A university course needs one radio-steered wheeled robot for its yearly ball contest. In the first event the robot has four minutes to fetch golf balls, some on posts and some on the ground, and to deliver them into holes sunk in a level indoor field. Each hole counts one ball only. In the second event two robots pull against each other on a line.

The driver stands at the edge of the field, steers by eye, and must see from there what is on board. One switch on the outside must cut all drive power, and every drive must go dead if the radio link is lost. The course already owns 7.2 V battery packs, 130 × 47 × 24 mm, which should be charged without taking the robot apart.

The maker is a small teaching workshop. It cannot pay for tooling that serves a single robot, and students assemble everything with hand tools.

| Item | Target or limit |
|---|---|
| Quantity | 1 a year |
| Size at the start, width × length × height | at most 450 × 400 × 400 mm |
| Mass without balls | at most 6 kg |
| Balls | 42.7 mm, 46 g; seven on board |
| Posts | up to 150 mm high and 20 mm thick |
| Goals | holes 100 mm across, deeper than a ball |
| Ball from ground to on board | at most 12 s |
| Top speed | at least 0.5 m/s |
| Tug of war | 35 N pull, line hook 8 mm thick |
| Running time | 4 min on one charge |
| Materials and bought parts | at most €450 |

# The design

**What the field asks**

A ball may lie on the ground or stand with its top at 150 + 43 = 193 mm. Whatever takes it has to come down from above that, because a push from the side knocks it off the post. Goals lie below the floor, so gravity can deliver. I therefore lift every ball once, store it high, and let it fall.

**Getting a ball up and over**

My first idea is an arm on each side. To carry a ball from the ground to about 300 mm it needs a pivot near 160 mm and 140 mm of reach. A scoop with its ball weighs about 1.5 N, so the arm needs 1.5 × 0.14 = 0.21 N·m, which is all that a cheap worm gearbox kit gives (0.2 N·m rated). Near the ground its mouth also moves sideways, into the ball.

Instead I hang a scoop on two toothed belts on each side. It goes straight down over the ball, straight up, and then round the top pulleys, which tip it inward by 135°. One motor does both jobs. With 36 teeth of 3 mm pitch the pitch radius is 17.2 mm, so the belts can pull 0.2 / 0.0172 = 11.6 N against 1.5 N. Tipping needs 1.5 N × 62 mm = 0.09 N·m. The worm holds the scoop without a brake.

The scoop is a box of 2 mm plates, open above and below, 63 mm wide inside, which leaves 20 mm for the driver's error while it hangs plumb. Part-way up it sags on its belts by 7 to 17°, which leaves less. Two strands of a rubber band cross the bottom, 23 mm apart, so a 20 mm post passes between them. At the lowest position they are about 6 mm above the ground, 15 mm below a ball's equator; they spread over the ball and close under it. At the top of the straight run they stand at 259 mm, well above a ball on a post.

The pulleys sit on 3.5 mm brass hexagon bar in 4 × 9 mm ball bearings. Each run of belt is set to 3 N, so a pulley pulls with 6 N, 27.5 mm from its bearing. A bare bar would slope by 6 × 27.5 × 123.5 / (2 × 97 000 × 9.0) = 0.0117 rad, or 40 minutes of arc; these bearings allow about 10. Two strips cemented between the pulleys stiffen the middle, and with 21.5 mm left free to bend at each end the slope drops to 6 × 21.5² / (2 × 97 000 × 9.0) = 0.0016 rad, about 5.5 minutes. The bearings are set in epoxy, since a press fit would craze acrylic.

Two small switches on each lift open the line to the relay for their direction, so a scoop stops at both ends whatever the driver does.

**One ball per goal**

Both scoops tip into a four-sided hopper with a 50 mm square outlet at 221 mm. The far plate slopes only 20°: over the 182 mm to the far wall it already rises 66 mm, to just above the 285 mm end wall. Seven balls need about 7 × 42.7² = 12 800 mm², and the far slope alone has over 20 000 mm² in plan, so they can lie in one layer.

A single gate in the chute would have to close between balls that touch. Two gates need two drives, or a linkage that times them. I use a rotor of 45 mm radius with one pocket, which reaches into the chute through a slot and passes one ball a turn. The next ball rides on the rim. Against a plain wall, rim and wall would open by 50°, which locks at a friction of tan 25° = 0.47, about that of dry acrylic. A notch in the left wall, with its edge at 203 mm, lets the ball lean lower and opens the angle to 73°. A crank on the rotor lifts two blades and a finger by 40 mm round the outlet, to break arches.

The floor's underside is 32 mm above the ground, less than a ball. A ball released too early stays in the floor's hole and rolls along until it meets a goal. The driver must not release the next one before that.

**Pulling against another robot**

At 4.9 kg the robot weighs 48 N. With two driven wheels, half the weight grips: at a friction of 0.73 that is 17.5 N. With four it is 35 N, so each wheel has its own gearmotor. Each needs 35 / 4 × 0.05 = 0.44 N·m on average, a little over the 0.4 rated and far below the 1.2 peak, which suits a short pull. The robot steers by driving its sides at different speeds; the 318 mm track against a 259 mm wheelbase helps it turn. On 100 mm wheels, 130 rpm gives 0.68 m/s.

The wheels are bought castor wheels on turned aluminium hubs. They overhang the gearhead's bush by 32 mm. In the tug a rear wheel sees about 19 N, so the 6 mm shaft carries 19 × 32 / 21 = 29 MPa in bending. That is easy for steel, but the bush is the only bearing and will wear; how fast is to be worked out before release.

The tow eye sits 47 mm above the ground, so the pull shifts only 35 × 47 / 259 = 6 N to the rear wheels. Its nut bears on a 3 mm aluminium angle that is screwed to wall and floor, which keeps the pull from bending the acrylic.

**Clear sheet and loose screws**

For one robot, moulds are out. Printed shells would be slow at this size and hide the balls. Clear acrylic, laser-cut, is cheap and lets the driver see: 3 mm for the frame, 2 mm for hopper and scoops. So nearly every piece is flat, with tabs for cement or holes for M3 screws, and sawn aluminium angle makes the corners. Sixty hexagons in each end wall save 42 g and let leads in. The pulleys are milled from 8 mm acrylic, with a hexagonal bore for the bar.

**Power and leads**

The pack feeds the motors through a 15 A fuse and the main switch on the far wall. Four driver modules hold each wheel motor to 3.5 A. A converter gives 3.3 V for the three small motors, each behind a resettable fuse. Radio and controller run from a USB power bank, so motor current cannot drag their voltage down. When the link is lost the controller's program must drop its outputs; then the wheels coast and the relays short the small motors. Sockets of different kinds keep power, motor and signal leads apart; the three small motors' plugs are alike and are told apart by the colours of their wires. The four wheel motors' plugs share even their colours, so they must be labelled. The pack's plug is drawn out through a panel's window for charging.

**Putting it together**

Floor and end walls come first, then boards and battery, then the chute with rotor, stirrer and controller. Its leads are plugged in before the hopper closes over them. Each lift, with its panels and gearmotors, slides in as one unit and comes out the same way. Lift gearboxes, scoops, wheels and power bank follow. For a new belt the near upright pulls off.

**Against the brief**

- Quantity: met; no piece needs its own mould or die.
- Hand tools: missed at one step, as the wheel centres go onto their hubs in a press. The seat must be eased to a hand fit, or the workshop asked whether it allows a press.
- Start size: met, 407 × 359 × 356 mm against 450 × 400 × 400. Later a tipping scoop reaches 419 mm high, and two at once make the robot about 435 mm wide.
- Mass: met on an estimate of 4.9 kg against 6; to be weighed.
- Seven balls: room met; steady feeding to be tested.
- Posts: height met, 259 mm against 193. A 20 mm post has only 1.5 mm to each strand, or (23 × cos 17° − 20) / 2 = 1.0 mm at the full sag, and the scoop swings on its belts, so thickness and a clean take are to be tested; if a strand catches, the hook screws must stand wider apart.
- Goals, one ball each: the 50 mm floor hole suits a 100 mm goal; single release to be tested.
- Ground to on board: met, 254 / 32 + 135 / 108 = 9 s against 12.
- Speed: met, 0.68 m/s unloaded against 0.5; at the rated 1.4 A of a 10 A stall it is still about 0.58.
- Tug: the motors suffice for a short pull, and the 14.6 mm eye takes the hook; the tyres' grip is to be tested.
- Running time: met; even the fuse's full 15 A for 4 min takes 1.0 of 2.4 Ah.
- Visibility, switch, charging: met by the layout.
- Link loss: rests on the controller's program; to be tested.
- Cost: not costed; the parts list must be priced against the €450 before anything is ordered. Kit gearboxes, castor wheels and flat sheet serve it.

Weak spots still open: the scoops hang between the tyres, so the driver must turn in on a ball, not pass it straight; this has to be timed within the four minutes. A ball tipped in at full speed may roll over the opposite rim; to be tested, and if it does, the controller must tip the scoop in short pulses. The driver modules are rated for 2.1 A steady, so a wheel must not stay blocked at 3.5 A: their limit must come down to 2.1 A, which still gives about 0.67 N·m.

design.py (build123d, millimetres) builds the pieces and their assembly, and ends with product, the parts list, where each made piece names the folder of its shop programs. Its other words: bodies: what moves as one, the first standing still; joins: how the copies of a body hold; joints: a tree, each at 0 in the pose drawn; after: joints that move first; holds_by: the pair that keeps a setting, or hand, or load; stops: copies that meet at the end of a range; loops: pins that close a linkage; couples: gears, screws, belts and cables; followers: pushed along until they touch; rolls: how it runs on the floor; cables: drawn only; order: each copy with the way it comes from, and how far; show: about six seconds of the product at work; along: threaded on before the wire is fixed; bends: pressed aside as the other moves; carries: the load of its use; yearly: how many are made in a year; spec: the ratings, loads, sizes and flows of such a product; turn: leaves its place by turning; drives: what moves each axis; tools: tool points with their payload. Part 1 of 3:

FILE: design.py
"""Ball-collecting contest robot in clear acrylic.

Four gearmotors drive it. On each side a scoop with a rubber band across its bottom comes down over a golf ball, on a post or on the
ground. The scoop is tied to two toothed belts, which carry it up and over their top pulleys, and the ball rolls into a hopper.
The contest's goals are holes sunk in the field: the robot stops with its chute over one, and a turn of the rotor drops one ball
through the floor into it. A crank on the rotor works a stirrer, which keeps the balls from arching over the hopper's outlet.
"""

import math

from build123d import *


X, Y, Z = Vector(1, 0, 0), Vector(0, 1, 0), Vector(0, 0, 1)
LEFT, RIGHT, NEAR, FAR = -1, 1, -1, 1
SIDES, ENDS = {LEFT: "left", RIGHT: "right"}, {NEAR: "near", FAR: "far"}
CORNERS = [(side, end) for side in SIDES for end in ENDS]
ON_BASE, HANGING = (Align.CENTER, Align.CENTER, Align.MIN), (Align.CENTER, Align.CENTER, Align.MAX)

# Sheet and fasteners
SHEET, THIN = 3, 2  # frame; hopper, scoops and flanges
M2, M2_CLEAR, M2_TAP_DRILL, M3, M3_CLEAR, M3_NUT_H = 2, 2.4, 1.6, 3, 3.4, 2.4
WIDE_WASHER_D, WIDE_WASHER_H = 9, 0.8  # ISO 7093 M3
PAN_HEADS = {M2: (4, 1.6), M3: (5.6, 2.4)}  # across and high
TAB, TAB_PLAY = 20, 0.2
CORNER_R = 2

# Aluminium angle, 12 x 12 x 1.5
ANGLE_LEG, ANGLE_WALL, ANGLE_GAUGE = 12, 1.5, 7.5  # the gauge runs from the heel to the holes
SHORT_ANGLE, SHORT_SPREAD = 30, 9  # one hole in the first leg, two in the second
LONG_ANGLE, LONG_SPREAD = 36, 10  # two holes in each leg

# Body
BODY_W, BODY_L, WALL_H = 248, 300, 250
DECK = 35  # top of the floor plate above the ground
WALL_TOP, INNER_X, INNER_Y = DECK + WALL_H, BODY_W / 2 - SHEET, BODY_L / 2 - SHEET
HEX_FLATS, HEX_PITCH, HEX_ROWS, HEX_COLUMNS, HEX_TOP = 15, 25, 7, 9, 263
FLOOR_ANGLE_X = 66
TOP_CORNER_Z, LOW_CORNER_Z = WALL_TOP - SHORT_ANGLE / 2, {NEAR: 82, FAR: 87}
PANEL_WINDOWS = [(134, 192), (134, 90), (98, 90)], [(124, 256), (91, 256), (91, 160)]
WINDOW_MIDDLES = (122, 105), (104, 240)
PANEL_TAB_Y = 110
BAY_X, BAY_Y = 90, 71  # the floor is cut back under each lift
EYE_Z, EYE_HOLE = 47, 6.6  # tow eye for the tug of war; it ends short of the far tyres
TOW_LEG, TOW_WALL, TOW_L, TOW_GAUGE = 25, 3, 70, 17  # an aluminium angle behind the eye leads its pull into the floor
TOW_WALL_SCREWS, TOW_FLOOR_SCREWS = (-27, 27), (-27, 0, 27)
SWITCH_AT, SWITCH_PLAY = (-50, 88), 0.2  # main switch, whose cut-out is longer in a thick panel

# Wheel drives
WHEEL_D, TYRE_W, TREAD_W, RIM_D, RIM_WALL = 100, 30, 19, 70, 6
WHEEL_BOSS_D, WHEEL_BOSS_L, WHEEL_BORE, WHEEL_WEB = 22, 36, 12, 7
WHEEL_RIBS, WHEEL_RIB_T, WHEEL_RIB_W = 6, 2.5, 22
AXLE_Y, AXLE_Z = {NEAR: 127, FAR: 132}, WHEEL_D / 2
HEAD_D, HEAD_L, CAN_D, CAN_L = 37, 30, 35.8, 50
HEAD_OFFSET, HEAD_CLOCK = 7, 55  # the shaft stands off centre, turned from straight down toward the end wall
HEAD_RING, HEAD_THREAD_L = 31, 3.5  # 37 mm gearhead face: six M3 on a 31 circle
HEAD_HOLES, HEAD_SCREWS = range(0, 360, 60), (0, 180, 240, 300)  # the two next to the boss stay empty
HEAD_BOSS_D, HEAD_BOSS_L = 12, 6
AXLE_D, AXLE_L, AXLE_FLAT, AXLE_FLAT_L = 6, 21, 2.5, 12  # D shaft, 5.5 over its flat
CAN_TAGS, CAN_TAG, CAN_TAG_L = 12, (0.6, 4), 6
END_BELL_D, END_BELL_T, REAR_BUSH_D = 33.4, 1, 10
SLEEVE_D = 6, 4.6
HUB_X = INNER_X + HEAD_BOSS_L + 0.5
HUB_NECK_D, HUB_NECK_L, HUB_D, HUB_SHOULDER = 14, 5, 18, 13.5
HUB_SEAT_D, HUB_SEAT_END, HUB_RELIEF_D, HUB_RELIEF_W, HUB_L = WHEEL_BORE + 0.08, 47.5, 7.7, 3, 61
HUB_BORE_L, HUB_SCREW_AT, HUB_SCREW_D = 16.5, 9, 4
STUD_D, STUD_PITCH, STUD_WASHER_H = 10, 1.5, 2
EDGE_BREAK, DRILL_POINT, CENTRE_D = 0.5, 118, 2.5

# Lifts
SHAFT_X, TOP_SHAFT_Z, LOW_SHAFT_Z = 112, 314, 59  # 1.2 kg hangs on the lower shaft while its plates are tightened: 3 N in each run of belt
UPRIGHT_Y, UPRIGHT_X, SHOULDER_R, SHOULDER_Z = 74, 91, 24, 310  # inner face, inner edge, rounded head
UPRIGHT_ANGLES = (82, -SHORT_SPREAD), (256, SHORT_SPREAD)  # height, and which hole takes the panel's screw
FOOT_X = 104  # the angle at an upright's foot, whose screw stands clear of the tension plate's ear
TENSION_X, TENSION_Z, TENSION_SPAN, TENSION_TRAVEL, TENSION_CLEAR = 98, (54, 68), (49, 73), 5, 6.5
TENSION_EAR = (108, 126), (40, 53)  # carries the lower limit switch
BEARING_BORE, BEARING_D, BEARING_W, BEARING_RING = 4, 9, 4, 5.6  # 684
SEAT_D = BEARING_D + 0.05  # for a 684 bearing set in epoxy: acrylic would craze round a press fit
BAR_FLATS, BAR_CORNERS, BAR_PLAY, BAR_LEAD = 3.5, 3.98, 0.05, 0.4  # brass hexagon bar, whose ends are turned to slide in the bearings
TOP_SHAFT_L, TOP_SHAFT_END, LOW_SHAFT_L = 200, 87.5, 152
JOURNAL, LONG_JOURNAL = 15, 40  # the turned lengths; the long one is the top shaft's near end
BELT_Y, BELT_W, BELT_PITCH, BELT_TEETH = 48, 6, 3, 206  # round-tooth belt, 3 mm pitch
BELT_BACK, BELT_LAND = 0.8, 0.38  # outside and inside the pitch line
BELT_TOOTH = (0.35, 1.13), (0.75, 0.75), (0.92, 0)  # half a tooth: along the belt, depth below the land
PULLEY_TEETH, PULLEY_W, GROOVE_D, GROOVE_SINK = 36, 8, 2.1, 0.1
PITCH_R = PULLEY_TEETH * BELT_PITCH / (2 * math.pi)
TIP_R = PITCH_R - BELT_LAND
FLANGE_D, FLANGE_BORE = 38, 4.2
BRIDGE_W, BRIDGE_R = 22, 11  # strips that keep a shaft's two pulleys in step and square, so that the thin bar runs true in its bearings
COLLAR_D, COLLAR_L, COLLAR_NOSE_D, COLLAR_NOSE_L = 12, 6, 5.5, 1
COUPLING_D, COUPLING_L, COUPLING_SCREWS = 12, 16, 4

# Kit gearbox, about its output shaft
CASE_X, CASE_Z, CASE_W, CASE_CORNER, CASE_BEVEL = (-36, 12), (-11, 22), 30, 5, 3
HOLDER_X, HOLDER_D, HOLDER_TOP = -21, 27, 38
SMALL_CAN_D, SMALL_TAGS, SMALL_TAG, SMALL_TAG_H = 23.8, 8, (0.5, 2.5), 4  # 260-size motor
LUG_Y, LUG_W, LUG_L, LUG_H = 19.5, 11, 48, 2
HOOD_W, HOOD_H, SMALL_SLEEVE_D = 12, 8, 3.4
CASE_SCREWS = (-29, 1, CASE_W, 20), (-4.5, 26, HOOD_W, 10)  # place, the case's width there, and length
CASE_HOLES, CASE_FACE_HOLES = ((-32, -9), (-6, -9), (-32, 9), (-6, 9)), ((-31, 11), (-31, 6), (-31, -7), (7, -8))
CASE_PINS, CASE_PIN_D, CASE_PIN_L = ((-8, 6), (4, 6)), 2.5, 8
CASE_POCKETS, CASE_POCKET, CASE_SEAM = (-2, 11), (5, 18, 10), 0.3
OUTPUT_D, OUTPUT_L, OUTPUT_FLAT, OUTPUT_FLAT_L, OUTPUT_GEAR_D, OUTPUT_GEAR_W = 4, 26.5, 1.5, 8, 18, 10
GEARBOX_Y = 115
SHELF_TOP, SHELF_X, SHELF_Y = TOP_SHAFT_Z + CASE_Z[0], (72, 123), UPRIGHT_Y + SHEET + TAB_PLAY
LEDGE_X = UPRIGHT_X + SHORT_ANGLE / 2  # an angle on the far upright carries the shelf's near end
POST_X, POST_FOOT, POST_SCREWS = 90, 243, [(87.5, 254), (87.5, 276)]

# Scoops, about the line round which they tip
SCOOP_W, SCOOP_L, SCOOP_H, SCOOP_TOP = 67, 136, 60, 7
PAD_T, PAD_H, TIE_Z, TIE_D, TIE_HOLE = 6, 12, BELT_PITCH, 0.5, 2
PAD_HOLLOW_R, PAD_HOLLOW = 9, 0.3  # between the ties, so that the belt can bow round a pulley
PAD_X = PITCH_R + BELT_BACK
SCOOP_X, SCOOP_BOTTOM = PAD_X + PAD_T, SCOOP_TOP - SCOOP_H
SCOOP_MID = SCOOP_X + SCOOP_W / 2
SCOOP_ANGLES = (SCOOP_TOP - SHORT_ANGLE / 2, SHORT_SPREAD), (SCOOP_BOTTOM + SHORT_ANGLE / 2, -SHORT_SPREAD)
BAND_D, BAND_SPAN, HOOK_Z, HOOK_GAP, SPARE_HOOK = 1.5, 20, SCOOP_BOTTOM + 12, 1.6, 9
HOOK_Y = SCOOP_L / 2 + M3_NUT_H + HOOK_GAP  # under the heads of the screws that hold the band
DOG_X, DOG_Z = 7, (-8.5, 3)  # a tab on the end plate presses the limit switches, also when a ball under the front wall swings the scoop out
SCOOP_Z, SCOOP_SAG = {LEFT: 202, RIGHT: 190}, {LEFT: 7, RIGHT: 17}  # each hangs by its top edge and leans on the belts
SCOOP_LOW, SCOOP_TIP = LOW_SHAFT_Z + 1, 135  # at its lowest a scoop hangs plumb beside the lower pulleys, its band 6 above the ground

# Limit switches, as sold: sub-miniature, with a plain lever
LIMIT_L, LIMIT_H, LIMIT_T, LIMIT_BELOW = 19.8, 10.2, 6.4, 2.9  # case, and its holes above its foot
LIMIT_PITCH, LIMIT_HOLE = 9.5, 2.35
LIMIT_HINGE, LIMIT_REACH, LIMIT_LEVER, LIMIT_LIFT, LIMIT_TRAVEL = (-8.6, 7.6), 16, (0.3, 3.6), 12.5, 10.5
LIMIT_PLUNGER_X, LIMIT_PLUNGER_D = -2.5, 2
LIMIT_TAGS, LIMIT_TAG = (-8, 0.8, 8), (0.5, 6.4, 3.2)  # common, normally open, normally closed
UPPER_LIMIT_X, LOWER_LIMIT_X = 6, 4  # a switch's middle from its shaft; the lower one stands inboard of the path of the sagging scoop's back
LIMIT_Y = 70  # a switch's far face

# Hopper
OUTLET, OUTLET_Y, OUTLET_Z = 50, -60, 221  # passes a 42.7 golf ball
SIDE_SLOPE, END_SLOPE = 36, {NEAR: 49, FAR: 20}
HOPPER_X, WING_X, WING_Y = 89, 121, -79  # the side plates are cut back to clear the lifts
TAIL_X, TAIL_Y = 70, 120  # the far plate is cut back to clear the gearboxes
SEAM_GAP, SEAM_D, SEAM_START = 0.4, 5.5, 12
OUTLET_SEAM_W, SIDE_START = 6, 31.5  # the side plates end short of the stirrer
STAY_W, STAY_LEG, STAY_T, STAY_GAUGE, STAY_WALL_X, STAY_PLATE_X = 30, 18, 1.5, 13, -10.5, 4

# Chute and release
CHUTE_TOP, CHUTE_TABS, CHUTE_WING_X, CHUTE_WING_Z = OUTLET_Z - THIN, (65, 205), 38, 82
EAR_X, EAR_Z = -61, (95, 135)  # carries the radio adapter's free end
CHUTE_FRONT, CHUTE_BACK = OUTLET_Y - OUTLET / 2, OUTLET_Y + OUTLET / 2
ROTOR_X, ROTOR_Z, RELEASE_Y = OUTLET / 2 + SHEET - CASE_Z[0], 163, -8
ROTOR_R, ROTOR_SLOT, ROTOR_CORNER = 45, 5, 1.5  # the next ball rides on the rim
REST_W, REST_Z = 30, 203  # it leans on the edge of a notch in the left chute plate, well below its middle, so that the rim cannot wedge it
POCKET_R, POCKET_OUT, POCKET_AT = 23, 43, 135  # the one pocket, which closes while the stirrer is at rest
ROTOR_HUB_D, ROTOR_HUB_L, ROTOR_FLANGE_D, ROTOR_FLANGE_L, ROTOR_PILOT_D, ROTOR_PILOT_L = 11, 31, 21, 5, 6, 2.5
ROTOR_BORE_L, ROTOR_SET_AT, ROTOR_SCREW_R = 9, 3.5, 7.5
FLAG_Y, FLAG_Z = 18, 150  # the right chute plate runs on to carry the gearbox

# Stirrer: two blades and a finger round the chute, which lie flush with the hopper and rise once in each turn of the rotor
CRANK_R, ROD_L, ROD_W, ROD_EYE, STIR_PLAY = 20, 80, 8, 13, 0.3
STROKE, WRIST_Z, STIR_X = 2 * CRANK_R, ROTOR_Z - CRANK_R - ROD_L, OUTLET / 2 + SHEET + STIR_PLAY
STIR_Z, STIR_BAR_X, STIR_BAR_Z, FINGER_W, FINGER_TOP = (54, 223), 35, (99, 127), 20, 224
STIR_WINDOW, STIR_NUT_Y = ((-70.5, -53), (72, 178)), -76.5  # room for rod and hub, and for the controller's nuts
CRANK_WINDOW = (-74, -53), (102, 190)  # in the right chute plate
WRIST_W, WRIST_TAB = 14, 8

# Boards: size, screw holes and sockets about each board's middle
BOARD_T, BOARD_HOLE, SPACER_D, SHORT_SPACER, RADIO_SPACER, LONG_SPACER = 1.6, 3.2, 6, 5, 15, 25
SMALL_SPACER = 2.2, 4  # bore and outside, for M2
VH_PITCH, XH_PITCH = 3.96, 2.5  # JST VH, JST XH
DRIVE_BOARD, DRIVE_AT = (54, 104), (-60, -48)
DRIVE_HOLES = [(x, y) for x in (-23, 23) for y in (-48, 48)]
LIFT_BOARD, LIFT_AT, CARRIER_X = (54, 184), (34, 144), -83  # the carrier's inner face
RIB_Y, RIB_FOOT, RIB_HEAD, RIB_TOP, RIB_TAB_X = LIFT_AT[0] + (LIFT_BOARD[0] + CORNER_R) / 2, -43, -73, 230, -58  # at the carrier's far edge
LIFT_HOLES = [(x, y) for x in (-23, 23) for y in (-88, 0, 88)]
CONTROL_BOARD, CONTROL_Z, RADIO_AT = (75, 90), 133, (25, -19)
CONTROL_HOLES = [(x, y) for x in (-32.5, 32.5) for y in (-40, 40)]
SOCKETS = {  # kind, place and turn; each job has a kind of its own, so that no lead fits where it would do harm
    "Drive board": {"battery": ("XT60", (-15, -38), 180), "switch": ("XT30", (-15, 39), 180), "drive feed": ("VH3", (-2, 46), 0),
                    "drive signal": ("XH5", (14, 38), 0),
                    **{corner: ("VH", (19, y), 90) for corner, y in zip([(RIGHT, NEAR), (RIGHT, FAR), (LEFT, NEAR), (LEFT, FAR)], range(-34, 21, 18))}},
    "Lift board": {**{key: ("XH2", (13, y), 270) for key, y in ((LEFT, 53.5), (RIGHT, 19.5), ("release", -14.5))},
                   "lift feed": ("VH3", (-6, -83), 0), "lift signal": ("XH7", (15.5, 73), 0), "limits": ("XH8", (22, 52), 270)},
    "Controller": {"lifts": ("XH7 side", (-27, 20), 270), "wheels": ("XH5 side", (-27, -4), 270)},
}
DRIVER_X, DRIVER_L, DRIVER_W, DRIVER_ROWS, HEADER = 4.5, 17.8, 15.2, 12.7, 2.54  # a motor driver module beside each wheel socket
DRIVER_PINS = 7, 5  # logic row; power row, whose unused end places get no pin and no hole, so that a module goes in one way only
CONNECTORS = {"Tamiya": (2, 6.2, (14, 10, 26), 16), "Splice": (2, XH_PITCH, (8, 6, 10), 6),
              "XT60": (2, 7.2, (15.6, 8.1, 12), 9), "XT30": (2, 5, (10.2, 5.2, 10), 8),
              "VH": (2, VH_PITCH, (7.9, 8.5, 11), 7), "VH3": (3, VH_PITCH, (11.8, 8.5, 11), 7),
              **{f"XH{ways}": (ways, XH_PITCH, (ways * XH_PITCH + 2.4, 5.8, 7), 3) for ways in (2, 5, 7, 8)}}  # ways, pitch, socket, and the plug's grip above it
SOCKET_WALL, SOCKET_FLOOR, SOCKET_KEY, PLUG_PINCH = 0.8, 2, 1, 0.04
SIDE_SET, SIDE_EARS, SIDE_PIN = 2.2, 4.5, 0.64  # JST S..B-XH-A: the body before its bent pins, and its ears behind
PIN_HOLES, PIN_PLAY, PIN_L = {"XT60": 4.5, "XT30": 2.7, "VH": 1.7, "VH3": 1.7}, 0.3, 3  # the power sockets' pins
RADIO_L, RADIO_W, RADIO_LAP, RADIO_STAND = 38, 25, 3, LONG_SPACER - RADIO_SPACER - BOARD_T
RADIO_HOLES = (30, -9), (30, 9)

# Supply
BATTERY_L, BATTERY_W, BATTERY_H, BATTERY_CAP, BATTERY_END, BATTERY_TURN = 130, 47, 24, 16, (80, -44), 138
STRAP_W, STRAP_T = 15, 1.5
PACK_PLUG_AT, PACK_PLUG_LEAN = (100, -92, 88), 10  # it is drawn out through the panel's window, and parted to charge the pack
BANK_W, BANK_T, BANK_H, BANK_X, BANK_Z, BANK_RINGS = 53, 24, 88, 39, 155, (22, 48)
PLUG_SHELL, PLUG_GRIP, PLUG_L, PLUG_RIBS = (4.5, 12, 9), (9, 16, 34), 46, 4  # USB-A
MINI_SHELL, MINI_GRIP, MINI_L = (3, 7, 6), (7, 11, 18), 26  # USB mini-B
TAPE_T, TAPE_W, TAPE_FOOT = 0.2, 50, 20
PATCH_AT, PATCH_W, PATCH_H, PATCH_HUMP = (-55, 243), 38, 50, (36, 4)
SPLICE_AT = -35, 142, 214

# Main switch, as sold
ROCKER_SWITCH_L = 31  # rim length, in front of the panel
ROCKER_SWITCH_W = 25  # rim width
ROCKER_SWITCH_RIM = 2.2  # rim thickness
ROCKER_SWITCH_CUT_L = 28.5  # cut-out length
ROCKER_SWITCH_CUT_W = 22  # cut-out width
ROCKER_SWITCH_PANEL_MIN = 0.8  # thinnest panel
ROCKER_SWITCH_PANEL_MAX = 3  # thickest panel
ROCKER_SWITCH_DEPTH = 17  # body depth behind the panel's front, without the tabs
ROCKER_SWITCH_TILT = 8  # tilt of the rocker to either side
ROCKER_SWITCH_TAB_W = 6.3  # width of the push-on tabs
ROCKER_SWITCH_TAB_L = 9  # length of the tabs
ROCKER_SWITCH_TABS = [[0, 0], [10, 0]]  # tabs' places, x and y


def sin(degrees):
    return math.sin(math.radians(degrees))


def cos(degrees):
    return math.cos(math.radians(degrees))


def tan(degrees):
    return math.tan(math.radians(degrees))


def holes(points, d=M3_CLEAR):
    with Locations(*points):
        Circle(d / 2, mode=Mode.SUBTRACT)


def span(across, up, mode=Mode.ADD):
    """A rectangle between two values each way."""
    with Locations((sum(across) / 2, sum(up) / 2)):
        Rectangle(abs(across[1] - across[0]), abs(up[1] - up[0]), mode=mode)


def around(middle, size):
    return middle - size / 2, middle + size / 2


def pair(middle, spread):
    return middle - spread, middle + spread


def outline(points, mode=Mode.ADD):
    with BuildSketch(mode=Mode.PRIVATE) as sketch:
        with BuildLine():
            Polyline(*points, close=True)
        make_face()
    add(sketch.sketch, mode=mode)


# ---------------------------------------------------------------- frame
# Flat pieces lie in XY with their thickness centred on z = 0.

BATTERY_PLACE = Pos(*BATTERY_END, DECK) * Rot(0, 0, BATTERY_TURN) * Pos(BATTERY_L / 2, 0, 0)


def make_floor():
    with BuildPart() as floor:
        with BuildSketch():
            RectangleRounded(BODY_W, BODY_L, CORNER_R / 2)
            for side in SIDES:
                with Locations((side * BODY_W / 2, 0)):
                    RectangleRounded(BODY_W - 2 * BAY_X, 2 * BAY_Y, 2 * CORNER_R, mode=Mode.SUBTRACT)
                for end in ENDS:
                    span((side * INNER_X, side * BODY_W), around(end * PANEL_TAB_Y, TAB + TAB_PLAY), Mode.SUBTRACT)
                    holes([(side * x, end * (INNER_Y - ANGLE_GAUGE)) for x in pair(FLOOR_ANGLE_X, LONG_SPREAD)])
                    holes([(side * (FOOT_X - SHORT_SPREAD), end * (UPRIGHT_Y + SHEET + ANGLE_GAUGE))])
            with Locations((0, OUTLET_Y)):  # ball hole, notched for the chute's tabs
                Rectangle(OUTLET, OUTLET, mode=Mode.SUBTRACT)
                Rectangle(OUTLET + 2 * SHEET + TAB_PLAY, TAB + TAB_PLAY, mode=Mode.SUBTRACT)
            holes([(DRIVE_AT[0] + x, DRIVE_AT[1] + y) for x, y in DRIVE_HOLES])
            holes([(x, INNER_Y - TOW_GAUGE) for x in TOW_FLOOR_SCREWS])
            holes([(CARRIER_X + ANGLE_GAUGE, y) for y in pair(LIFT_AT[0], LONG_SPREAD)])
            span(around(RIB_TAB_X, TAB + TAB_PLAY), around(RIB_Y + SHEET / 2, SHEET + TAB_PLAY), Mode.SUBTRACT)  # for the rib's tab
            with Locations(*[Pos(0, 0, -DECK) * BATTERY_PLACE * Pos(0, y) for y in pair(0, BATTERY_W / 2 + 1)]):
                SlotOverall(STRAP_W + 2 * SHEET, SHEET, mode=Mode.SUBTRACT)  # for the battery's strap
        extrude(amount=SHEET / 2, both=True)
    return floor.part


def make_wall(end):
    with BuildPart() as wall:
        with BuildSketch():
            span(around(0, BODY_W), (DECK, WALL_TOP))
            for row in range(HEX_ROWS):
                with Locations((0, HEX_TOP - row * HEX_PITCH)), GridLocations(HEX_PITCH, 0, HEX_COLUMNS - row % 2, 1):
                    RegularPolygon(HEX_FLATS / 2, 6, major_radius=False, rotation=30, mode=Mode.SUBTRACT)
            for side in SIDES:
                holes([(side * (INNER_X - ANGLE_GAUGE), z) for z in (LOW_CORNER_Z[end], TOP_CORNER_Z)])
                holes([(side * x, DECK + ANGLE_GAUGE) for x in pair(FLOOR_ANGLE_X, LONG_SPREAD)])
            if end == FAR:
                holes([(side * x, z) for side in SIDES for x, z in POST_SCREWS])
                holes([(STAY_WALL_X, STAY_HEEL.Z - STAY_GAUGE)])
                holes([(0, EYE_Z)], EYE_HOLE)
                holes([(x, DECK + TOW_GAUGE) for x in TOW_WALL_SCREWS])
                with Locations(SWITCH_AT):
                    Rectangle(ROCKER_SWITCH_CUT_L + SWITCH_PLAY, ROCKER_SWITCH_CUT_W, mode=Mode.SUBTRACT)  # standard 28.5 x 22 switch cut-out
        extrude(amount=SHEET / 2, both=True)
    return wall.part


def make_near_wall():
    return make_wall(NEAR)


def make_far_wall():
    return make_wall(FAR)


def head_screws(angles=HEAD_SCREWS):
    """The gearhead's tapped holes, about its shaft."""
    return [(HEAD_RING / 2 * cos(a), HEAD_RING / 2 * sin(a) - HEAD_OFFSET) for a in angles]


def make_panel(end):
    with BuildPart() as panel:
        with BuildSketch() as sketch:
            span((UPRIGHT_Y, INNER_Y), (DECK, WALL_TOP))
            span(around(PANEL_TAB_Y, TAB), (DECK - SHEET, DECK))
            for window in PANEL_WINDOWS:
                outline(window, Mode.SUBTRACT)
            fillet([v for wire in sketch.face().inner_wires() for v in wire.vertices()], CORNER_R)
            with Locations(Pos(AXLE_Y[end], AXLE_Z) * Rot(0, 0, 180 + HEAD_CLOCK)):
                Circle((HEAD_BOSS_D + 0.3) / 2, mode=Mode.SUBTRACT)  # locates the gearhead's boss
                holes(head_screws())
            holes([(INNER_Y - ANGLE_GAUGE, z - SHORT_SPREAD) for z in (LOW_CORNER_Z[end], TOP_CORNER_Z)])
            holes([(UPRIGHT_Y + SHEET + ANGLE_GAUGE, z + hole) for z, hole in UPRIGHT_ANGLES])
        extrude(amount=SHEET / 2, both=True)
    return panel.part


def make_near_panel():
    return make_panel(NEAR)


def make_far_panel():
    return make_panel(FAR)


def make_angle(length, first, second, leg=ANGLE_LEG, wall=ANGLE_WALL, gauge=ANGLE_GAUGE):
    with BuildPart() as angle:
        with BuildSketch():
            span((0, leg), (0, wall))
            span((0, wall), (0, leg))
        extrude(amount=length / 2, both=True)
        with BuildSketch(Plane.XZ), Locations(*[(gauge, z) for z in first]):
            Circle(M3_CLEAR / 2)
        with BuildSketch(Plane.YZ), Locations(*[(gauge, z) for z in second]):
            Circle(M3_CLEAR / 2)
        extrude(amount=wall, both=True, mode=Mode.SUBTRACT)
    return angle.part


def make_short_angle():
    return make_angle(SHORT_ANGLE, [0], pair(0, SHORT_SPREAD))


def make_long_angle():
    return make_angle(LONG_ANGLE, pair(0, LONG_SPREAD), pair(0, LONG_SPREAD))


def make_tow_angle():
    with BuildPart() as angle:
        add(make_angle(TOW_L, TOW_FLOOR_SCREWS, TOW_WALL_SCREWS, TOW_LEG, TOW_WALL, TOW_GAUGE))
        with BuildSketch(Plane.YZ), Locations((EYE_Z - DECK, 0)):
            Circle(EYE_HOLE / 2)
        extrude(amount=TOW_WALL, mode=Mode.SUBTRACT)
    return angle.part


# ---------------------------------------------------------------- wheel drives


def point_depth(d):
    return d / 2 / tan(DRILL_POINT / 2)


def make_hub():
    neck, body, seat, relief, stud, bore, c = HUB_NECK_D / 2, HUB_D / 2, HUB_SEAT_D / 2, HUB_RELIEF_D / 2, STUD_D / 2, AXLE_D / 2, EDGE_BREAK
    with BuildPart() as hub:
        with BuildSketch(Plane.XZ):
            outline([(bore + c, 0), (neck - c, 0), (neck, c), (neck, HUB_NECK_L), (body - c, HUB_NECK_L), (body, HUB_NECK_L + c),
                     (body, HUB_SHOULDER), (seat, HUB_SHOULDER), (seat, HUB_SEAT_END - c), (seat - c, HUB_SEAT_END), (relief, HUB_SEAT_END),
                     (relief, HUB_SEAT_END + HUB_RELIEF_W), (stud, HUB_SEAT_END + HUB_RELIEF_W), (stud, HUB_L - 2 * c), (stud - 2 * c, HUB_L),
                     (CENTRE_D / 2, HUB_L), (0, HUB_L - CENTRE_D / 2), (0, HUB_BORE_L + point_depth(AXLE_D)), (bore, HUB_BORE_L), (bore, c)])
        revolve(axis=Axis.Z)
        with Locations(Location((0, 0, HUB_SCREW_AT), (-90, 0, 0))):
            Cylinder(HUB_SCREW_D / 2, HUB_D, align=ON_BASE, mode=Mode.SUBTRACT)  # M4 set screw on the shaft's flat
    return hub.part


def make_tyre():
    with BuildPart() as tyre:
        with BuildSketch(Plane.XZ) as section:
            outline([(RIM_D / 2, -TYRE_W / 2), (WHEEL_D / 2 - 8, -TYRE_W / 2), (WHEEL_D / 2, -TREAD_W / 2 - 1),
                     (WHEEL_D / 2, TREAD_W / 2 + 1), (WHEEL_D / 2 - 8, TYRE_W / 2), (RIM_D / 2, TYRE_W / 2)])
            fillet(section.vertices().filter_by(lambda v: v.X > RIM_D / 2 + 1), 4)
            holes([(WHEEL_D / 2 + 0.8, z) for z in pair(0, TREAD_W / 4)], 3)  # tread grooves
            holes([(RIM_D / 2 + 4.5, z) for z in pair(0, TYRE_W / 2 + 0.4)], 2)  # moulded rings on the walls
        revolve(axis=Axis.Z)
    return tyre.part


def make_wheel_centre():
    boss, rim = WHEEL_BOSS_D / 2, RIM_D / 2
    with BuildPart() as centre:
        with BuildSketch(Plane.XZ) as section:
            span((WHEEL_BORE / 2, boss), around(0, WHEEL_BOSS_L))
            span((boss, rim), around(0, WHEEL_WEB))
            span((rim - RIM_WALL, rim), around(0, TYRE_W + 1))
            fillet(section.vertices().filter_by(lambda v: abs(v.Y) < WHEEL_WEB and boss - 1 < v.X < rim - 1), 5)
            fillet(section.vertices().filter_by(lambda v: abs(v.Y) > TYRE_W / 2 and v.X > boss - 1), 1)
        revolve(axis=Axis.Z)
        with PolarLocations((boss + rim - RIM_WALL) / 2, WHEEL_RIBS):
            Box(rim - RIM_WALL - boss + 2, WHEEL_RIB_T, WHEEL_RIB_W)
    return centre.part


def make_gearhead():
    with BuildPart() as head:
        with Locations((0, -HEAD_OFFSET, 0)):
            Cylinder(HEAD_D / 2, HEAD_L - 4.5, align=HANGING)
            Cylinder(HEAD_D / 2 - 1, HEAD_L, align=HANGING)
            with Locations((0, 0, -HEAD_L)):
                Cylinder(HEAD_D / 2, 3.5, align=ON_BASE)  # motor plate
        Cylinder(HEAD_BOSS_D / 2, HEAD_BOSS_L, align=ON_BASE)
        Cylinder(AXLE_D / 2 + 0.03, 2 * HEAD_BOSS_L, mode=Mode.SUBTRACT)  # sintered bush
        with Locations(*head_screws(HEAD_HOLES)):
            Cylinder(M3 / 2, HEAD_THREAD_L + 1, align=HANGING, mode=Mode.SUBTRACT)
    return head.part


def make_wheel_motor():
    with BuildPart() as motor:
        Cylinder(CAN_D / 2, CAN_L, align=HANGING)
        fillet(motor.edges().filter_by(GeomType.CIRCLE), 1)
        with Locations((0, 0, -CAN_L)):
            Cylinder(END_BELL_D / 2, END_BELL_T, align=ON_BASE, mode=Mode.SUBTRACT)  # the end bell sits inside the can
            Cylinder(REAR_BUSH_D / 2, 6)
            with Locations((-CAN_TAGS, 0, END_BELL_T), (CAN_TAGS, 0, END_BELL_T)):
                Box(*CAN_TAG, CAN_TAG_L + END_BELL_T, align=HANGING)
        for turn in (45, 225):  # cooling slots and the magnets' stops
            with BuildSketch(Plane.XZ.rotated((0, 0, turn)).offset(CAN_D / 2)):
                with Locations((0, 13 - CAN_L)):
                    SlotOverall(15, 4.5)
                with Locations((0, 32 - CAN_L)):
                    Rectangle(3, 3)
            extrude(amount=-4, mode=Mode.SUBTRACT)
    return motor.part


def make_end_bell():
    with BuildPart() as bell:
        with BuildSketch():
            Circle(END_BELL_D / 2)
            holes([(0, 0)], REAR_BUSH_D)
            with Locations((-CAN_TAGS, 0), (CAN_TAGS, 0)):
                Rectangle(*CAN_TAG, mode=Mode.SUBTRACT)
        extrude(amount=END_BELL_T)
    return bell.part


def make_tag_sleeve():
    with BuildPart() as sleeve:
        Cone(SLEEVE_D[1] / 2, SLEEVE_D[0] / 2, CAN_TAG_L, align=HANGING)
        Box(*CAN_TAG, CAN_TAG_L, align=HANGING, mode=Mode.SUBTRACT)
    return sleeve.part


def make_gearhead_shaft():
    with BuildPart() as shaft:
        with Locations((0, 0, AXLE_L)):
            Cylinder(AXLE_D / 2, AXLE_L + HEAD_BOSS_L - 0.1, align=HANGING)
        chamfer(shaft.edges().group_by(Axis.Z)[-1], EDGE_BREAK)
        with Locations((0, AXLE_FLAT + AXLE_D / 2, AXLE_L)):
            Box(AXLE_D, AXLE_D, AXLE_FLAT_L, align=HANGING, mode=Mode.SUBTRACT)
    return shaft.part


# ---------------------------------------------------------------- lifts


def limit_spot(top):
    """Where a limit switch lies in its upright's sketch: the scoop's dog presses its lever home at the end of the travel."""
    pressed = LIMIT_LIFT - LIMIT_TRAVEL
    home = LIMIT_HINGE[1] + LIMIT_REACH * sin(pressed) + LIMIT_LEVER[0] / 2
    if top:
        return Pos(SHAFT_X, TOP_SHAFT_Z) * Rot(0, 0, SCOOP_TIP) * Pos(UPPER_LIMIT_X, DOG_Z[1] + home) * Rot(180, 0, 0)
    return Pos(SHAFT_X + LOWER_LIMIT_X, SCOOP_LOW + DOG_Z[0] - home)


def limit_holes(top):
    return [tuple((limit_spot(top) * Pos(x, 0)).position)[:2] for x in around(0, LIMIT_PITCH)]


def make_upright():
    with BuildPart() as upright:
        with BuildSketch():
            with Locations((BODY_W / 2 - SHOULDER_R, SHOULDER_Z)):
                Circle(SHOULDER_R)
            span((UPRIGHT_X, BODY_W / 2), (SHOULDER_Z, SHOULDER_Z + 2 * SHOULDER_R), Mode.INTERSECT)
            span((UPRIGHT_X, BODY_W / 2), (WALL_TOP + TAB_PLAY, SHOULDER_Z))
            span((UPRIGHT_X, INNER_X), (DECK, SHOULDER_Z))
            holes([(SHAFT_X, TOP_SHAFT_Z)], SEAT_D)
            holes([(INNER_X - ANGLE_GAUGE, z) for z, _ in UPRIGHT_ANGLES] + [(FOOT_X, DECK + ANGLE_GAUGE)])
            holes([(LEDGE_X, SHELF_TOP - SHEET - ANGLE_GAUGE)])  # all four uprights are alike; the far ones use this hole
            holes(limit_holes(top=True), M2_CLEAR)  # and these
            for x, z, width in [(TENSION_X, z, M3_CLEAR) for z in TENSION_Z] + [(SHAFT_X, LOW_SHAFT_Z, TENSION_CLEAR)]:
                with Locations((x, z)):
                    SlotCenterToCenter(TENSION_TRAVEL, width, rotation=90, mode=Mode.SUBTRACT)  # to tension the belts
        extrude(amount=SHEET / 2, both=True)
    return upright.part


def make_tension_plate():
    with BuildPart() as plate:
        with BuildSketch() as sketch:
            span((UPRIGHT_X, INNER_X), TENSION_SPAN)
            span(*TENSION_EAR)
            fillet(sketch.vertices(), CORNER_R)
            holes([(SHAFT_X, LOW_SHAFT_Z)], SEAT_D)
            holes([(TENSION_X, z) for z in TENSION_Z])
            holes(limit_holes(top=False), M2)  # tapped
        extrude(amount=SHEET / 2, both=True)
    return plate.part


def make_bar(length, near_journal):
    r, end = BAR_CORNERS / 2, length / 2
    with BuildPart() as bar:
        with BuildSketch():
            RegularPolygon(BAR_FLATS / 2, 6, major_radius=False)
        extrude(amount=end, both=True)
        with BuildSketch(Plane.XZ):
            for way, journal in ((1, near_journal), (-1, JOURNAL)):
                outline([(x, way * (end - back)) for x, back in ((r - BAR_LEAD, 0), (r, BAR_LEAD), (r, journal), (BAR_FLATS, journal), (BAR_FLATS, 0))])
        revolve(axis=Axis.Z, mode=Mode.SUBTRACT)
    return bar.part


def make_top_shaft():
    return make_bar(TOP_SHAFT_L, LONG_JOURNAL)


def make_lower_shaft():
    return make_bar(LOW_SHAFT_L, JOURNAL)


def make_pulley():
    with BuildPart() as pulley:
        with BuildSketch():
            Circle(TIP_R)
            with PolarLocations(TIP_R - GROOVE_SINK, PULLEY_TEETH):
                Circle(GROOVE_D / 2, mode=Mode.SUBTRACT)
            RegularPolygon((BAR_FLATS + BAR_PLAY) / 2, 6, major_radius=False, mode=Mode.SUBTRACT)
        extrude(amount=PULLEY_W / 2, both=True)
    return pulley.part


def make_flange():
    with BuildPart() as flange:
        Cylinder(FLANGE_D / 2, THIN)
        Hole(FLANGE_BORE / 2)
    return flange.part


def make_bridge():
    with BuildPart() as bridge:
        Box(BRIDGE_W, 2 * (BELT_Y - THIN) - PULLEY_W, THIN)
    return bridge.part


def make_collar():
    with BuildPart() as collar:
        Cylinder(COLLAR_D / 2, COLLAR_L)
        chamfer(collar.edges().filter_by(GeomType.CIRCLE), EDGE_BREAK)
        Cylinder(COLLAR_NOSE_D / 2, COLLAR_L / 2 + COLLAR_NOSE_L, align=ON_BASE)  # bears on the inner ring only
        Hole(BEARING_BORE / 2)
        Cylinder(M3 / 2, COLLAR_D, rotation=(-90, 0, 0), align=ON_BASE, mode=Mode.SUBTRACT)
    return collar.part


def make_coupling():
    with BuildPart() as coupling:
        Cylinder(COUPLING_D / 2, COUPLING_L)
        Hole(OUTPUT_D / 2)
        chamfer(coupling.edges().filter_by(GeomType.CIRCLE), EDGE_BREAK)
        with Locations(*[(0, 0, z) for z in pair(0, COUPLING_SCREWS)]):
            Cylinder(M3 / 2, COUPLING_D, rotation=(-90, 0, 0), align=ON_BASE, mode=Mode.SUBTRACT)
    return coupling.part


def on_scoop(side, x, z):
    """A point of the hanging scoop, seen along its lift's shafts: outward from them, and height."""
    sag = SCOOP_SAG[side]
    return Vector(x * cos(sag) + z * sin(sag), SCOOP_Z[side] - x * sin(sag) + z * cos(sag))


def belt_line(side):
    """The pitch line from the middle of the scoop's pad: up, round both pulleys, and past the scoop's lower edge."""
    top, low = TOP_SHAFT_Z, LOW_SHAFT_Z
    rising = [on_scoop(side, PITCH_R, 0), on_scoop(side, PITCH_R, PAD_H / 2), (PITCH_R, top)]
    back = [(PITCH_R, low), on_scoop(side, SCOOP_X, SCOOP_BOTTOM) - X * BELT_BACK, on_scoop(side, PITCH_R, -PAD_H / 2), rising[0]]
    return [*map(Edge.make_line, rising, rising[1:]),
            Edge.make_three_point_arc((PITCH_R, top), (0, top + PITCH_R), (-PITCH_R, top)),
            Edge.make_line((-PITCH_R, top), (-PITCH_R, low)),
            Edge.make_three_point_arc((-PITCH_R, low), (0, low - PITCH_R), (PITCH_R, low)),
            *map(Edge.make_line, back, back[1:])]


def on_belt(line, along, outward):
    for edge in line:
        if along <= edge.length or edge is line[-1]:
            return edge @ (along / edge.length) + (edge % (along / edge.length)).cross(Z) * outward
        along -= edge.length


def pulley_turns(side):
    """The angles at which the top and the lower pulleys mesh with the belts."""
    line = belt_line(side)
    pitch = sum(edge.length for edge in line) / BELT_TEETH
    crowns = [sum(edge.length for edge in line[:k]) + line[k].length / 2 for k in (2, 4)]
    return [side * math.degrees(-along % pitch / PITCH_R) for along in crowns]


def make_belt(side):
    line = belt_line(side)
    pitch = sum(edge.length for edge in line) / BELT_TEETH
    tooth = [(-u, depth) for u, depth in BELT_TOOTH[::-1]] + list(BELT_TOOTH)
    toothed = [on_belt(line, (k * pitch + u) % (BELT_TEETH * pitch), -BELT_LAND - depth) for k in range(BELT_TEETH) for u, depth in tooth]
    with BuildPart() as belt:
        with BuildSketch():
            with BuildLine():
                run = [(PAD_X, LOW_SHAFT_Z), on_scoop(side, SCOOP_X, SCOOP_BOTTOM), on_scoop(side, PAD_X, -PAD_H / 2),
                       on_scoop(side, PAD_X, PAD_H / 2), (PAD_X, TOP_SHAFT_Z)]
                Polyline(*run)
                CenterArc((0, TOP_SHAFT_Z), PAD_X, 0, 180)
                Line((-PAD_X, TOP_SHAFT_Z), (-PAD_X, LOW_SHAFT_Z))
                CenterArc((0, LOW_SHAFT_Z), PAD_X, 180, 180)
            make_face()
            add(Face(Wire.make_polygon(toothed)), mode=Mode.SUBTRACT)
        extrude(amount=BELT_W / 2, both=True)
    return belt.part


def make_gearbox_post():
    with BuildPart() as post:
        with BuildSketch():
            span(around(POST_X, LONG_ANGLE), (POST_FOOT, SHELF_TOP - SHEET))
            holes(POST_SCREWS + [(x, SHELF_TOP - SHEET - ANGLE_GAUGE) for x in pair(POST_X, LONG_SPREAD)])
        extrude(amount=SHEET / 2, both=True)
    return post.part


def make_gearbox_shelf():
    with BuildPart() as shelf:
        with BuildSketch() as sketch:
            span(SHELF_X, (SHELF_Y, BODY_L / 2 + SHEET))
            fillet(sketch.vertices(), CORNER_R)
            holes([(x, BODY_L / 2 - ANGLE_GAUGE) for x in pair(POST_X, LONG_SPREAD)])
            holes([(x, UPRIGHT_Y + SHEET + ANGLE_GAUGE) for x in pair(LEDGE_X, SHORT_SPREAD)])
            holes([(SHAFT_X + HOLDER_X, y) for y in pair(GEARBOX_Y, LUG_Y)])
        extrude(amount=SHEET / 2, both=True)
    return shelf.part


def make_gearbox_case():
    with BuildPart() as case:
        with BuildSketch(Plane.XZ) as section:
            span(CASE_X, CASE_Z)
            fillet(section.vertices().group_by(Axis.X)[-1], CASE_CORNER)
        extrude(amount=CASE_W / 2, both=True)
        chamfer(case.faces().filter_by(Axis.Y).edges().filter_by(lambda e: e.center().Z > CASE_Z[0]), CASE_BEVEL)
        with BuildSketch(Plane.XZ):  # seam between the two halves
            add(section.sketch_local)
            offset(section.sketch_local, -CASE_SEAM, mode=Mode.SUBTRACT)
        extrude(amount=CASE_SEAM / 2, both=True, mode=Mode.SUBTRACT)
        with Locations(*[(CASE_X[0], 0, z) for z in CASE_POCKETS]):
            Box(*CASE_POCKET, mode=Mode.SUBTRACT)
        with BuildSketch(Plane.XY.offset(CASE_Z[1] - CASE_BEVEL - 1)), Locations((HOLDER_X, 0)):  # motor holder and its ribs
            Circle(HOLDER_D / 2)
            Rectangle(HOLDER_D / 3, HOLDER_D + 2)
        extrude(amount=HOLDER_TOP - CASE_Z[1] + CASE_BEVEL - 1)
        with Locations((HOLDER_X, 0, HOLDER_TOP - 2)):
            Cone(HOLDER_D / 2, HOLDER_D / 2 - 2, 2, align=ON_BASE)
            with PolarLocations(HOLDER_D / 2 - 1, 4, 45):
                Box(4, 5, 5, mode=Mode.SUBTRACT)  # windows on the motor's can
        with Locations((HOLDER_X + HOLDER_D / 2, 0, CASE_Z[1])):
            Box(HOOD_W, HOOD_W, HOOD_H, align=ON_BASE)  # hood over the worm wheel
        with Locations(*[(x, y, CASE_Z[1]) for x, y in CASE_HOLES]):
            Cylinder(1.25, 4, align=HANGING, mode=Mode.SUBTRACT)  # for the kit's other ways of mounting
        with Locations((HOLDER_X, 0, CASE_Z[0])):
            Box(LUG_W, LUG_L, LUG_H, align=ON_BASE)
            with Locations((0, -LUG_Y), (0, LUG_Y)):
                Cylinder(M3_CLEAR / 2, LUG_H, align=ON_BASE, mode=Mode.SUBTRACT)
        with BuildSketch(Plane.XZ):  # boss of the output shaft and two smaller ones beside it
            Circle(5)
            with Locations((-3, 14), (-15, 2)):
                Circle(4)
        extrude(amount=CASE_W / 2 + 2, both=True)
        with Locations((HOLDER_X, 0, HOLDER_TOP)):
            Cylinder(4, 2, align=HANGING, mode=Mode.SUBTRACT)  # round the motor's rear bush
            with Locations((-SMALL_TAGS, 0), (SMALL_TAGS, 0)):
                Box(2, 3, 2, align=HANGING, mode=Mode.SUBTRACT)
        with Locations((HOLDER_X, 0, HOLDER_TOP - 2)):
            Cylinder(SMALL_CAN_D / 2, HOLDER_TOP - CASE_Z[1] + 4, align=HANGING, mode=Mode.SUBTRACT)
        Cylinder(OUTPUT_GEAR_D / 2 + 0.5, OUTPUT_GEAR_W + 0.2, rotation=(90, 0, 0), mode=Mode.SUBTRACT)
        with Locations((CASE_X[1], 0, 4)):
            Box(CASE_X[1], OUTPUT_GEAR_W + 0.2, 18, mode=Mode.SUBTRACT)  # window on the output gear
        with BuildSketch(Plane.XZ):
            Circle(OUTPUT_D / 2 + 0.03)
            with Locations(*[(x, z) for x, z, _, _ in CASE_SCREWS]):
                Circle(M2 / 2)
        extrude(amount=CASE_W, both=True, mode=Mode.SUBTRACT)
        for face in (-1, 1):
            with BuildSketch(Plane.XZ.offset(face * CASE_W / 2)), Locations(*CASE_PINS, *CASE_FACE_HOLES):
                Circle(CASE_PIN_D / 2)
            extrude(amount=-face * CASE_PIN_L, mode=Mode.SUBTRACT)
    return case.part

def make_gearbox_pin():
    with BuildPart() as pin:
        Cylinder(CASE_PIN_D / 2, CASE_PIN_L, align=HANGING)
    return pin.part


def make_gearbox_motor():
    with BuildPart() as motor:
        with Locations((0, 0, -2)):
            Cylinder(SMALL_CAN_D / 2, HOLDER_TOP - CASE_Z[1] + 4, align=HANGING)
            Cylinder(4, 2.5, align=ON_BASE)
            with Locations((-SMALL_TAGS, 0), (SMALL_TAGS, 0)):
                Box(*SMALL_TAG, SMALL_TAG_H + 2, align=ON_BASE)
    return motor.part


def make_small_sleeve():
    with BuildPart() as sleeve:
        Cylinder(SMALL_SLEEVE_D / 2, SMALL_TAG_H, align=ON_BASE)
        Box(*SMALL_TAG, SMALL_TAG_H, align=ON_BASE, mode=Mode.SUBTRACT)
    return sleeve.part


def make_gearbox_output():
    with BuildPart() as output:
        with Locations((0, 0, OUTPUT_L)):
            Cylinder(OUTPUT_D / 2 - 0.01, OUTPUT_L + CASE_W / 2 + 1, align=HANGING)
            with Locations((0, OUTPUT_FLAT + OUTPUT_D / 2)):
                Box(OUTPUT_D, OUTPUT_D, OUTPUT_FLAT_L, align=HANGING, mode=Mode.SUBTRACT)
        Cylinder(OUTPUT_GEAR_D / 2, OUTPUT_GEAR_W)
    return output.part


# ---------------------------------------------------------------- scoops


def make_scoop_end():
    with BuildPart() as plate:
        with BuildSketch():
            span(around(SCOOP_MID, SCOOP_W), (SCOOP_BOTTOM, SCOOP_TOP))
            span((DOG_X, SCOOP_X), DOG_Z)
            holes([(x, z) for x in pair(SCOOP_MID, SCOOP_W / 2 - THIN - ANGLE_GAUGE) for z, _ in SCOOP_ANGLES])
            holes([(x, z) for x in around(SCOOP_MID, BAND_SPAN) for z in (HOOK_Z, HOOK_Z + SPARE_HOOK)])
        extrude(amount=THIN / 2, both=True)
    return plate.part


def make_scoop_side(tied):
    with BuildPart() as plate:
        with BuildSketch():
            span(around(0, SCOOP_L - 2 * THIN), (SCOOP_BOTTOM, SCOOP_TOP))
            holes([(y, z + hole) for y in pair(0, SCOOP_L / 2 - THIN - ANGLE_GAUGE) for z, hole in SCOOP_ANGLES])
            if tied:
                holes([(y, z) for belt in pair(0, BELT_Y) for y in pair(belt, (BELT_W + TIE_HOLE) / 2 - 0.1) for z in pair(0, TIE_Z)], TIE_HOLE)
        extrude(amount=THIN / 2, both=True)
    return plate.part


def make_scoop_back():
    return make_scoop_side(tied=True)


def make_scoop_front():
    return make_scoop_side(tied=False)


def make_belt_pad():
    with BuildPart() as pad:
        Box(PAD_T, PAD_H, BELT_W)
        with Locations((PAD_HOLLOW - PAD_HOLLOW_R - PAD_T / 2, 0)):
            Cylinder(PAD_HOLLOW_R, BELT_W, mode=Mode.SUBTRACT)
    return pad.part


def make_belt_tie():
    """Binding wire round belt and pad. It is drawn into the crown of a tooth, 1 mm off the cords, and rides in the pulley's groove with it."""
    inner, outer = TIP_R - BELT_TOOTH[0][1], SCOOP_X + THIN + TIE_D
    with BuildPart() as tie:
        with BuildSketch():
            span((inner, outer), around(0, BELT_W + 2 * TIE_D))
            span((inner + TIE_D, outer - TIE_D), around(0, BELT_W), Mode.SUBTRACT)
        extrude(amount=TIE_D / 2, both=True)
        with Locations(Location((outer - TIE_D / 2, 0, 0), (0, 90, 0))):
            Cylinder(TIE_D, 2.5, align=ON_BASE)  # twisted ends
    return tie.part


def make_band():
    """One stretched loop: over the two hook screws at each end, down round the end plates, and twice along the scoop's bottom."""
    wide, inside, drop = BAND_SPAN + M3, HOOK_Y - BAND_D, HOOK_Z - SCOOP_BOTTOM
    half = [(inside, 0), (inside, -drop / 3), (SCOOP_L / 2, -drop)]
    with BuildPart() as band:
        with BuildSketch(Plane.YZ.offset(wide / 2)):
            with BuildLine():
                Polyline(*half, *[(-y, z) for y, z in half[::-1]])
                offset(amount=BAND_D, side=Side.LEFT)
            make_face()
        extrude(amount=BAND_D)
        mirror(about=Plane.YZ)
        for face in (-1, 1):
            with BuildSketch(Plane.XZ.offset(face * inside)):
                SlotOverall(wide + 2 * BAND_D, M3 + 2 * BAND_D)
                SlotOverall(wide, M3, mode=Mode.SUBTRACT)
                span(pair(0, wide), (-drop, 0), Mode.SUBTRACT)
            extrude(amount=face * BAND_D)
    return band.part


# ---------------------------------------------------------------- hopper, chute and release
# Each hopper plate is drawn from the middle of its lower edge, with y running up its slope.


def seam_end(end, x):
    """Where the seam between a side plate and an end plate reaches x."""
    rise = (abs(x) - OUTLET / 2) * tan(SIDE_SLOPE)
    return Vector(x, OUTLET_Y + end * (OUTLET / 2 + rise / tan(END_SLOPE[end])), OUTLET_Z + rise)


def slope_plane(outward, slope):
    """The upper face of the plate that rises outward from the outlet."""
    up = outward * cos(slope) + Z * sin(slope)
    return Plane(Vector(0, OUTLET_Y, OUTLET_Z) + outward * OUTLET / 2, x_dir=outward.cross(Z), z_dir=outward.cross(Z).cross(up))


SIDE_PLANES = {side: slope_plane(X * side, SIDE_SLOPE) for side in SIDES}
END_PLANES = {end: slope_plane(Y * end, END_SLOPE[end]) for end in ENDS}
SEAM_X = {NEAR: WING_X, FAR: HOPPER_X}
STAY_HEEL = Vector(0, INNER_Y, OUTLET_Z + (INNER_Y - CHUTE_BACK) * tan(END_SLOPE[FAR]) - THIN / cos(END_SLOPE[FAR]))
STAY_DOWN = -END_PLANES[FAR].y_dir
STAY_SCREW = STAY_HEEL + STAY_DOWN * STAY_GAUGE + X * STAY_PLATE_X


def on_slope(plane, x, y):
    """The point of a sloping plane that lies over x, y, in that plane's own sketch."""
    local = plane.to_local_coords(Axis((x, y, 0), Z).intersect(plane))
    return local.X, local.Y


def make_hopper_plate(plane, plan, screws=()):
    with BuildPart() as plate:
        with BuildSketch():
            outline([on_slope(plane, x, y) for x, y in plan])
            offset(amount=-SEAM_GAP, kind=Kind.INTERSECTION)
            for screw in screws:
                holes([tuple(plane.to_local_coords(screw))[:2]])
        extrude(amount=THIN / 2, both=True)
    return plate.part


def make_hopper_side():
    plan = [(SIDE_START, seam_end(FAR, SIDE_START).Y), (SIDE_START, seam_end(NEAR, SIDE_START).Y), (WING_X, seam_end(NEAR, WING_X).Y),
            (WING_X, WING_Y), (HOPPER_X, WING_Y), (HOPPER_X, seam_end(FAR, HOPPER_X).Y)]
    return make_hopper_plate(SIDE_PLANES[RIGHT], plan)


def make_hopper_near():
    notch = [(FINGER_W / 2, CHUTE_FRONT - 2 * SHEET - 2 * STIR_PLAY), (FINGER_W / 2, CHUTE_FRONT)]  # for the stirrer's finger
    half = [*notch, (OUTLET / 2, CHUTE_FRONT), (WING_X, seam_end(NEAR, WING_X).Y)]
    return make_hopper_plate(END_PLANES[NEAR], half + [(-x, y) for x, y in half[::-1]])


def make_hopper_far():
    half = [(OUTLET / 2, CHUTE_BACK), (HOPPER_X, seam_end(FAR, HOPPER_X).Y), (HOPPER_X, TAIL_Y), (TAIL_X, TAIL_Y), (TAIL_X, BODY_L / 2)]
    return make_hopper_plate(END_PLANES[FAR], half + [(-x, y) for x, y in half[::-1]], [STAY_SCREW])


def make_seam(end):
    """A bead of hot-melt glue round the edges of two hopper plates."""
    lean = SIDE_PLANES[RIGHT].z_dir.get_angle(END_PLANES[end].z_dir) / 2
    length = (seam_end(end, SEAM_X[end]) - seam_end(end, OUTLET / 2)).length
    with BuildPart() as seam:
        with BuildSketch(Plane.XY.offset(SEAM_START)):
            with Locations((0, -THIN / 4)):
                Circle(SEAM_D / 2)
            for way in (-1, 1):
                with Locations(Rot(0, 0, way * lean)):
                    span((way * SEAM_GAP, way * SEAM_D), (-THIN, 0), Mode.SUBTRACT)
        extrude(amount=length - SEAM_START - SEAM_D / 2)
    return seam.part


def make_outlet_seam(end):
    """Hot-melt glue between the chute's rim and an end plate; y runs outward from the rim's inner edge."""
    sunk = THIN / cos(END_SLOPE[end]) - (OUTLET_Z - CHUTE_TOP)
    with BuildPart() as seam:
        with BuildSketch(Plane.YZ):
            outline([(sunk / tan(END_SLOPE[end]), 0), (OUTLET_SEAM_W, 0), (OUTLET_SEAM_W, OUTLET_SEAM_W * tan(END_SLOPE[end]) - sunk)])
        extrude(amount=OUTLET / 2 + SHEET, both=True)
        if end == NEAR:
            with Locations((0, 2 * SHEET, 0)):
                Box(FINGER_W + SHEET, 2 * SHEET, TAB, mode=Mode.SUBTRACT)  # kept clear of the stirrer's finger
    return seam.part


def make_hopper_stay():
    """Bent bracket between the far wall and the hopper; the heel of its outer faces is the origin."""
    down = Vector(0, STAY_DOWN.Y, STAY_DOWN.Z)
    with BuildPart() as stay:
        with BuildSketch(Plane.YZ):
            with BuildLine():
                FilletPolyline((0, -STAY_LEG), (0, 0), (down.Y * STAY_LEG, down.Z * STAY_LEG), radius=2 * STAY_T)
                offset(amount=STAY_T, side=Side.LEFT)
            make_face()
        extrude(amount=STAY_W / 2, both=True)
        for at, way in ((X * STAY_WALL_X - Z * STAY_GAUGE, Y), (STAY_SCREW - STAY_HEEL, END_PLANES[FAR].z_dir)):
            with Locations(Plane(at, z_dir=way)):
                Cylinder(M3_CLEAR / 2, 2 * STAY_T + 1, mode=Mode.SUBTRACT)
    return stay.part


def make_chute_side(side):
    with BuildPart() as plate:
        with BuildSketch():
            span((CHUTE_FRONT, CHUTE_BACK + SHEET), (DECK, CHUTE_TOP))
            span(around(OUTLET_Y, TAB), (DECK - SHEET, DECK))
            if side == RIGHT:
                span((CHUTE_BACK, FLAG_Y), (FLAG_Z, CHUTE_TOP))
                span(around(OUTLET_Y, ROTOR_SLOT), pair(ROTOR_Z, ROTOR_R), Mode.SUBTRACT)
                span(*CRANK_WINDOW, Mode.SUBTRACT)
                holes([(y, ROTOR_Z - HOLDER_X) for y in pair(RELEASE_Y, LUG_Y)])
            else:
                span(around(OUTLET_Y, REST_W), (REST_Z, CHUTE_TOP), Mode.SUBTRACT)
            for z in CHUTE_TABS:
                span((CHUTE_FRONT - SHEET, CHUTE_FRONT), around(z, TAB))
                span((CHUTE_BACK, CHUTE_BACK + SHEET + TAB_PLAY), around(z, TAB + TAB_PLAY), Mode.SUBTRACT)
        extrude(amount=SHEET / 2, both=True)
    return plate.part


def make_chute_left():
    return make_chute_side(LEFT)


def make_chute_right():
    return make_chute_side(RIGHT)


def make_chute_back():
    with BuildPart() as plate:
        with BuildSketch():
            span(around(0, OUTLET), (DECK, CHUTE_TOP))
            for z in CHUTE_TABS:
                span(around(0, OUTLET + 2 * SHEET), around(z, TAB))
        extrude(amount=SHEET / 2, both=True)
    return plate.part


def make_chute_front():
    with BuildPart() as plate:
        with BuildSketch():
            span(around(0, OUTLET + 4 * SHEET + 1), (DECK, CHUTE_TOP))
            span(pair(0, CHUTE_WING_X), (CHUTE_WING_Z, 2 * CONTROL_Z - CHUTE_WING_Z))  # carries the controller
            span((EAR_X, 0), EAR_Z)
            low, high = around(sum(STIR_BAR_Z) / 2, TAB + 1)
            for side in SIDES:  # these slots guide the stirrer
                span((side * (STIR_X - STIR_PLAY), side * (STIR_X + SHEET + STIR_PLAY)), (low, high + STROKE), Mode.SUBTRACT)
            with Locations(*[(x, z) for x in pair(0, (OUTLET + SHEET) / 2) for z in CHUTE_TABS]):
                Rectangle(SHEET + TAB_PLAY, TAB + TAB_PLAY, mode=Mode.SUBTRACT)
            holes([(x, CONTROL_Z + z) for x, z in CONTROL_HOLES])
            holes([(-RADIO_AT[0] - x, CONTROL_Z + RADIO_AT[1] + z) for x, z in RADIO_HOLES])
        extrude(amount=SHEET / 2, both=True)
    return plate.part


def make_rotor():
    with BuildPart() as rotor:
        with BuildSketch() as sketch:
            Circle(ROTOR_R)
            holes([(POCKET_OUT * cos(POCKET_AT), POCKET_OUT * sin(POCKET_AT))], 2 * POCKET_R)
            fillet(sketch.vertices().filter_by(lambda v: v.X < 0 and Vector(v).length > POCKET_OUT), ROTOR_CORNER)
            holes([(0, 0)], ROTOR_PILOT_D + TAB_PLAY)
            holes([(x, 0) for x in pair(0, ROTOR_SCREW_R)] + [(0, -CRANK_R)])
        extrude(amount=SHEET / 2, both=True)
    return rotor.part


def make_rod():
    with BuildPart() as rod:
        with BuildSketch():
            span(around(0, ROD_W), (0, ROD_L))
            with Locations((0, 0), (0, ROD_L)):
                Circle(ROD_EYE / 2)
                Circle((SPACER_D + STIR_PLAY) / 2, mode=Mode.SUBTRACT)  # runs on a nylon spacer
        extrude(amount=SHEET / 2, both=True)
    return rod.part
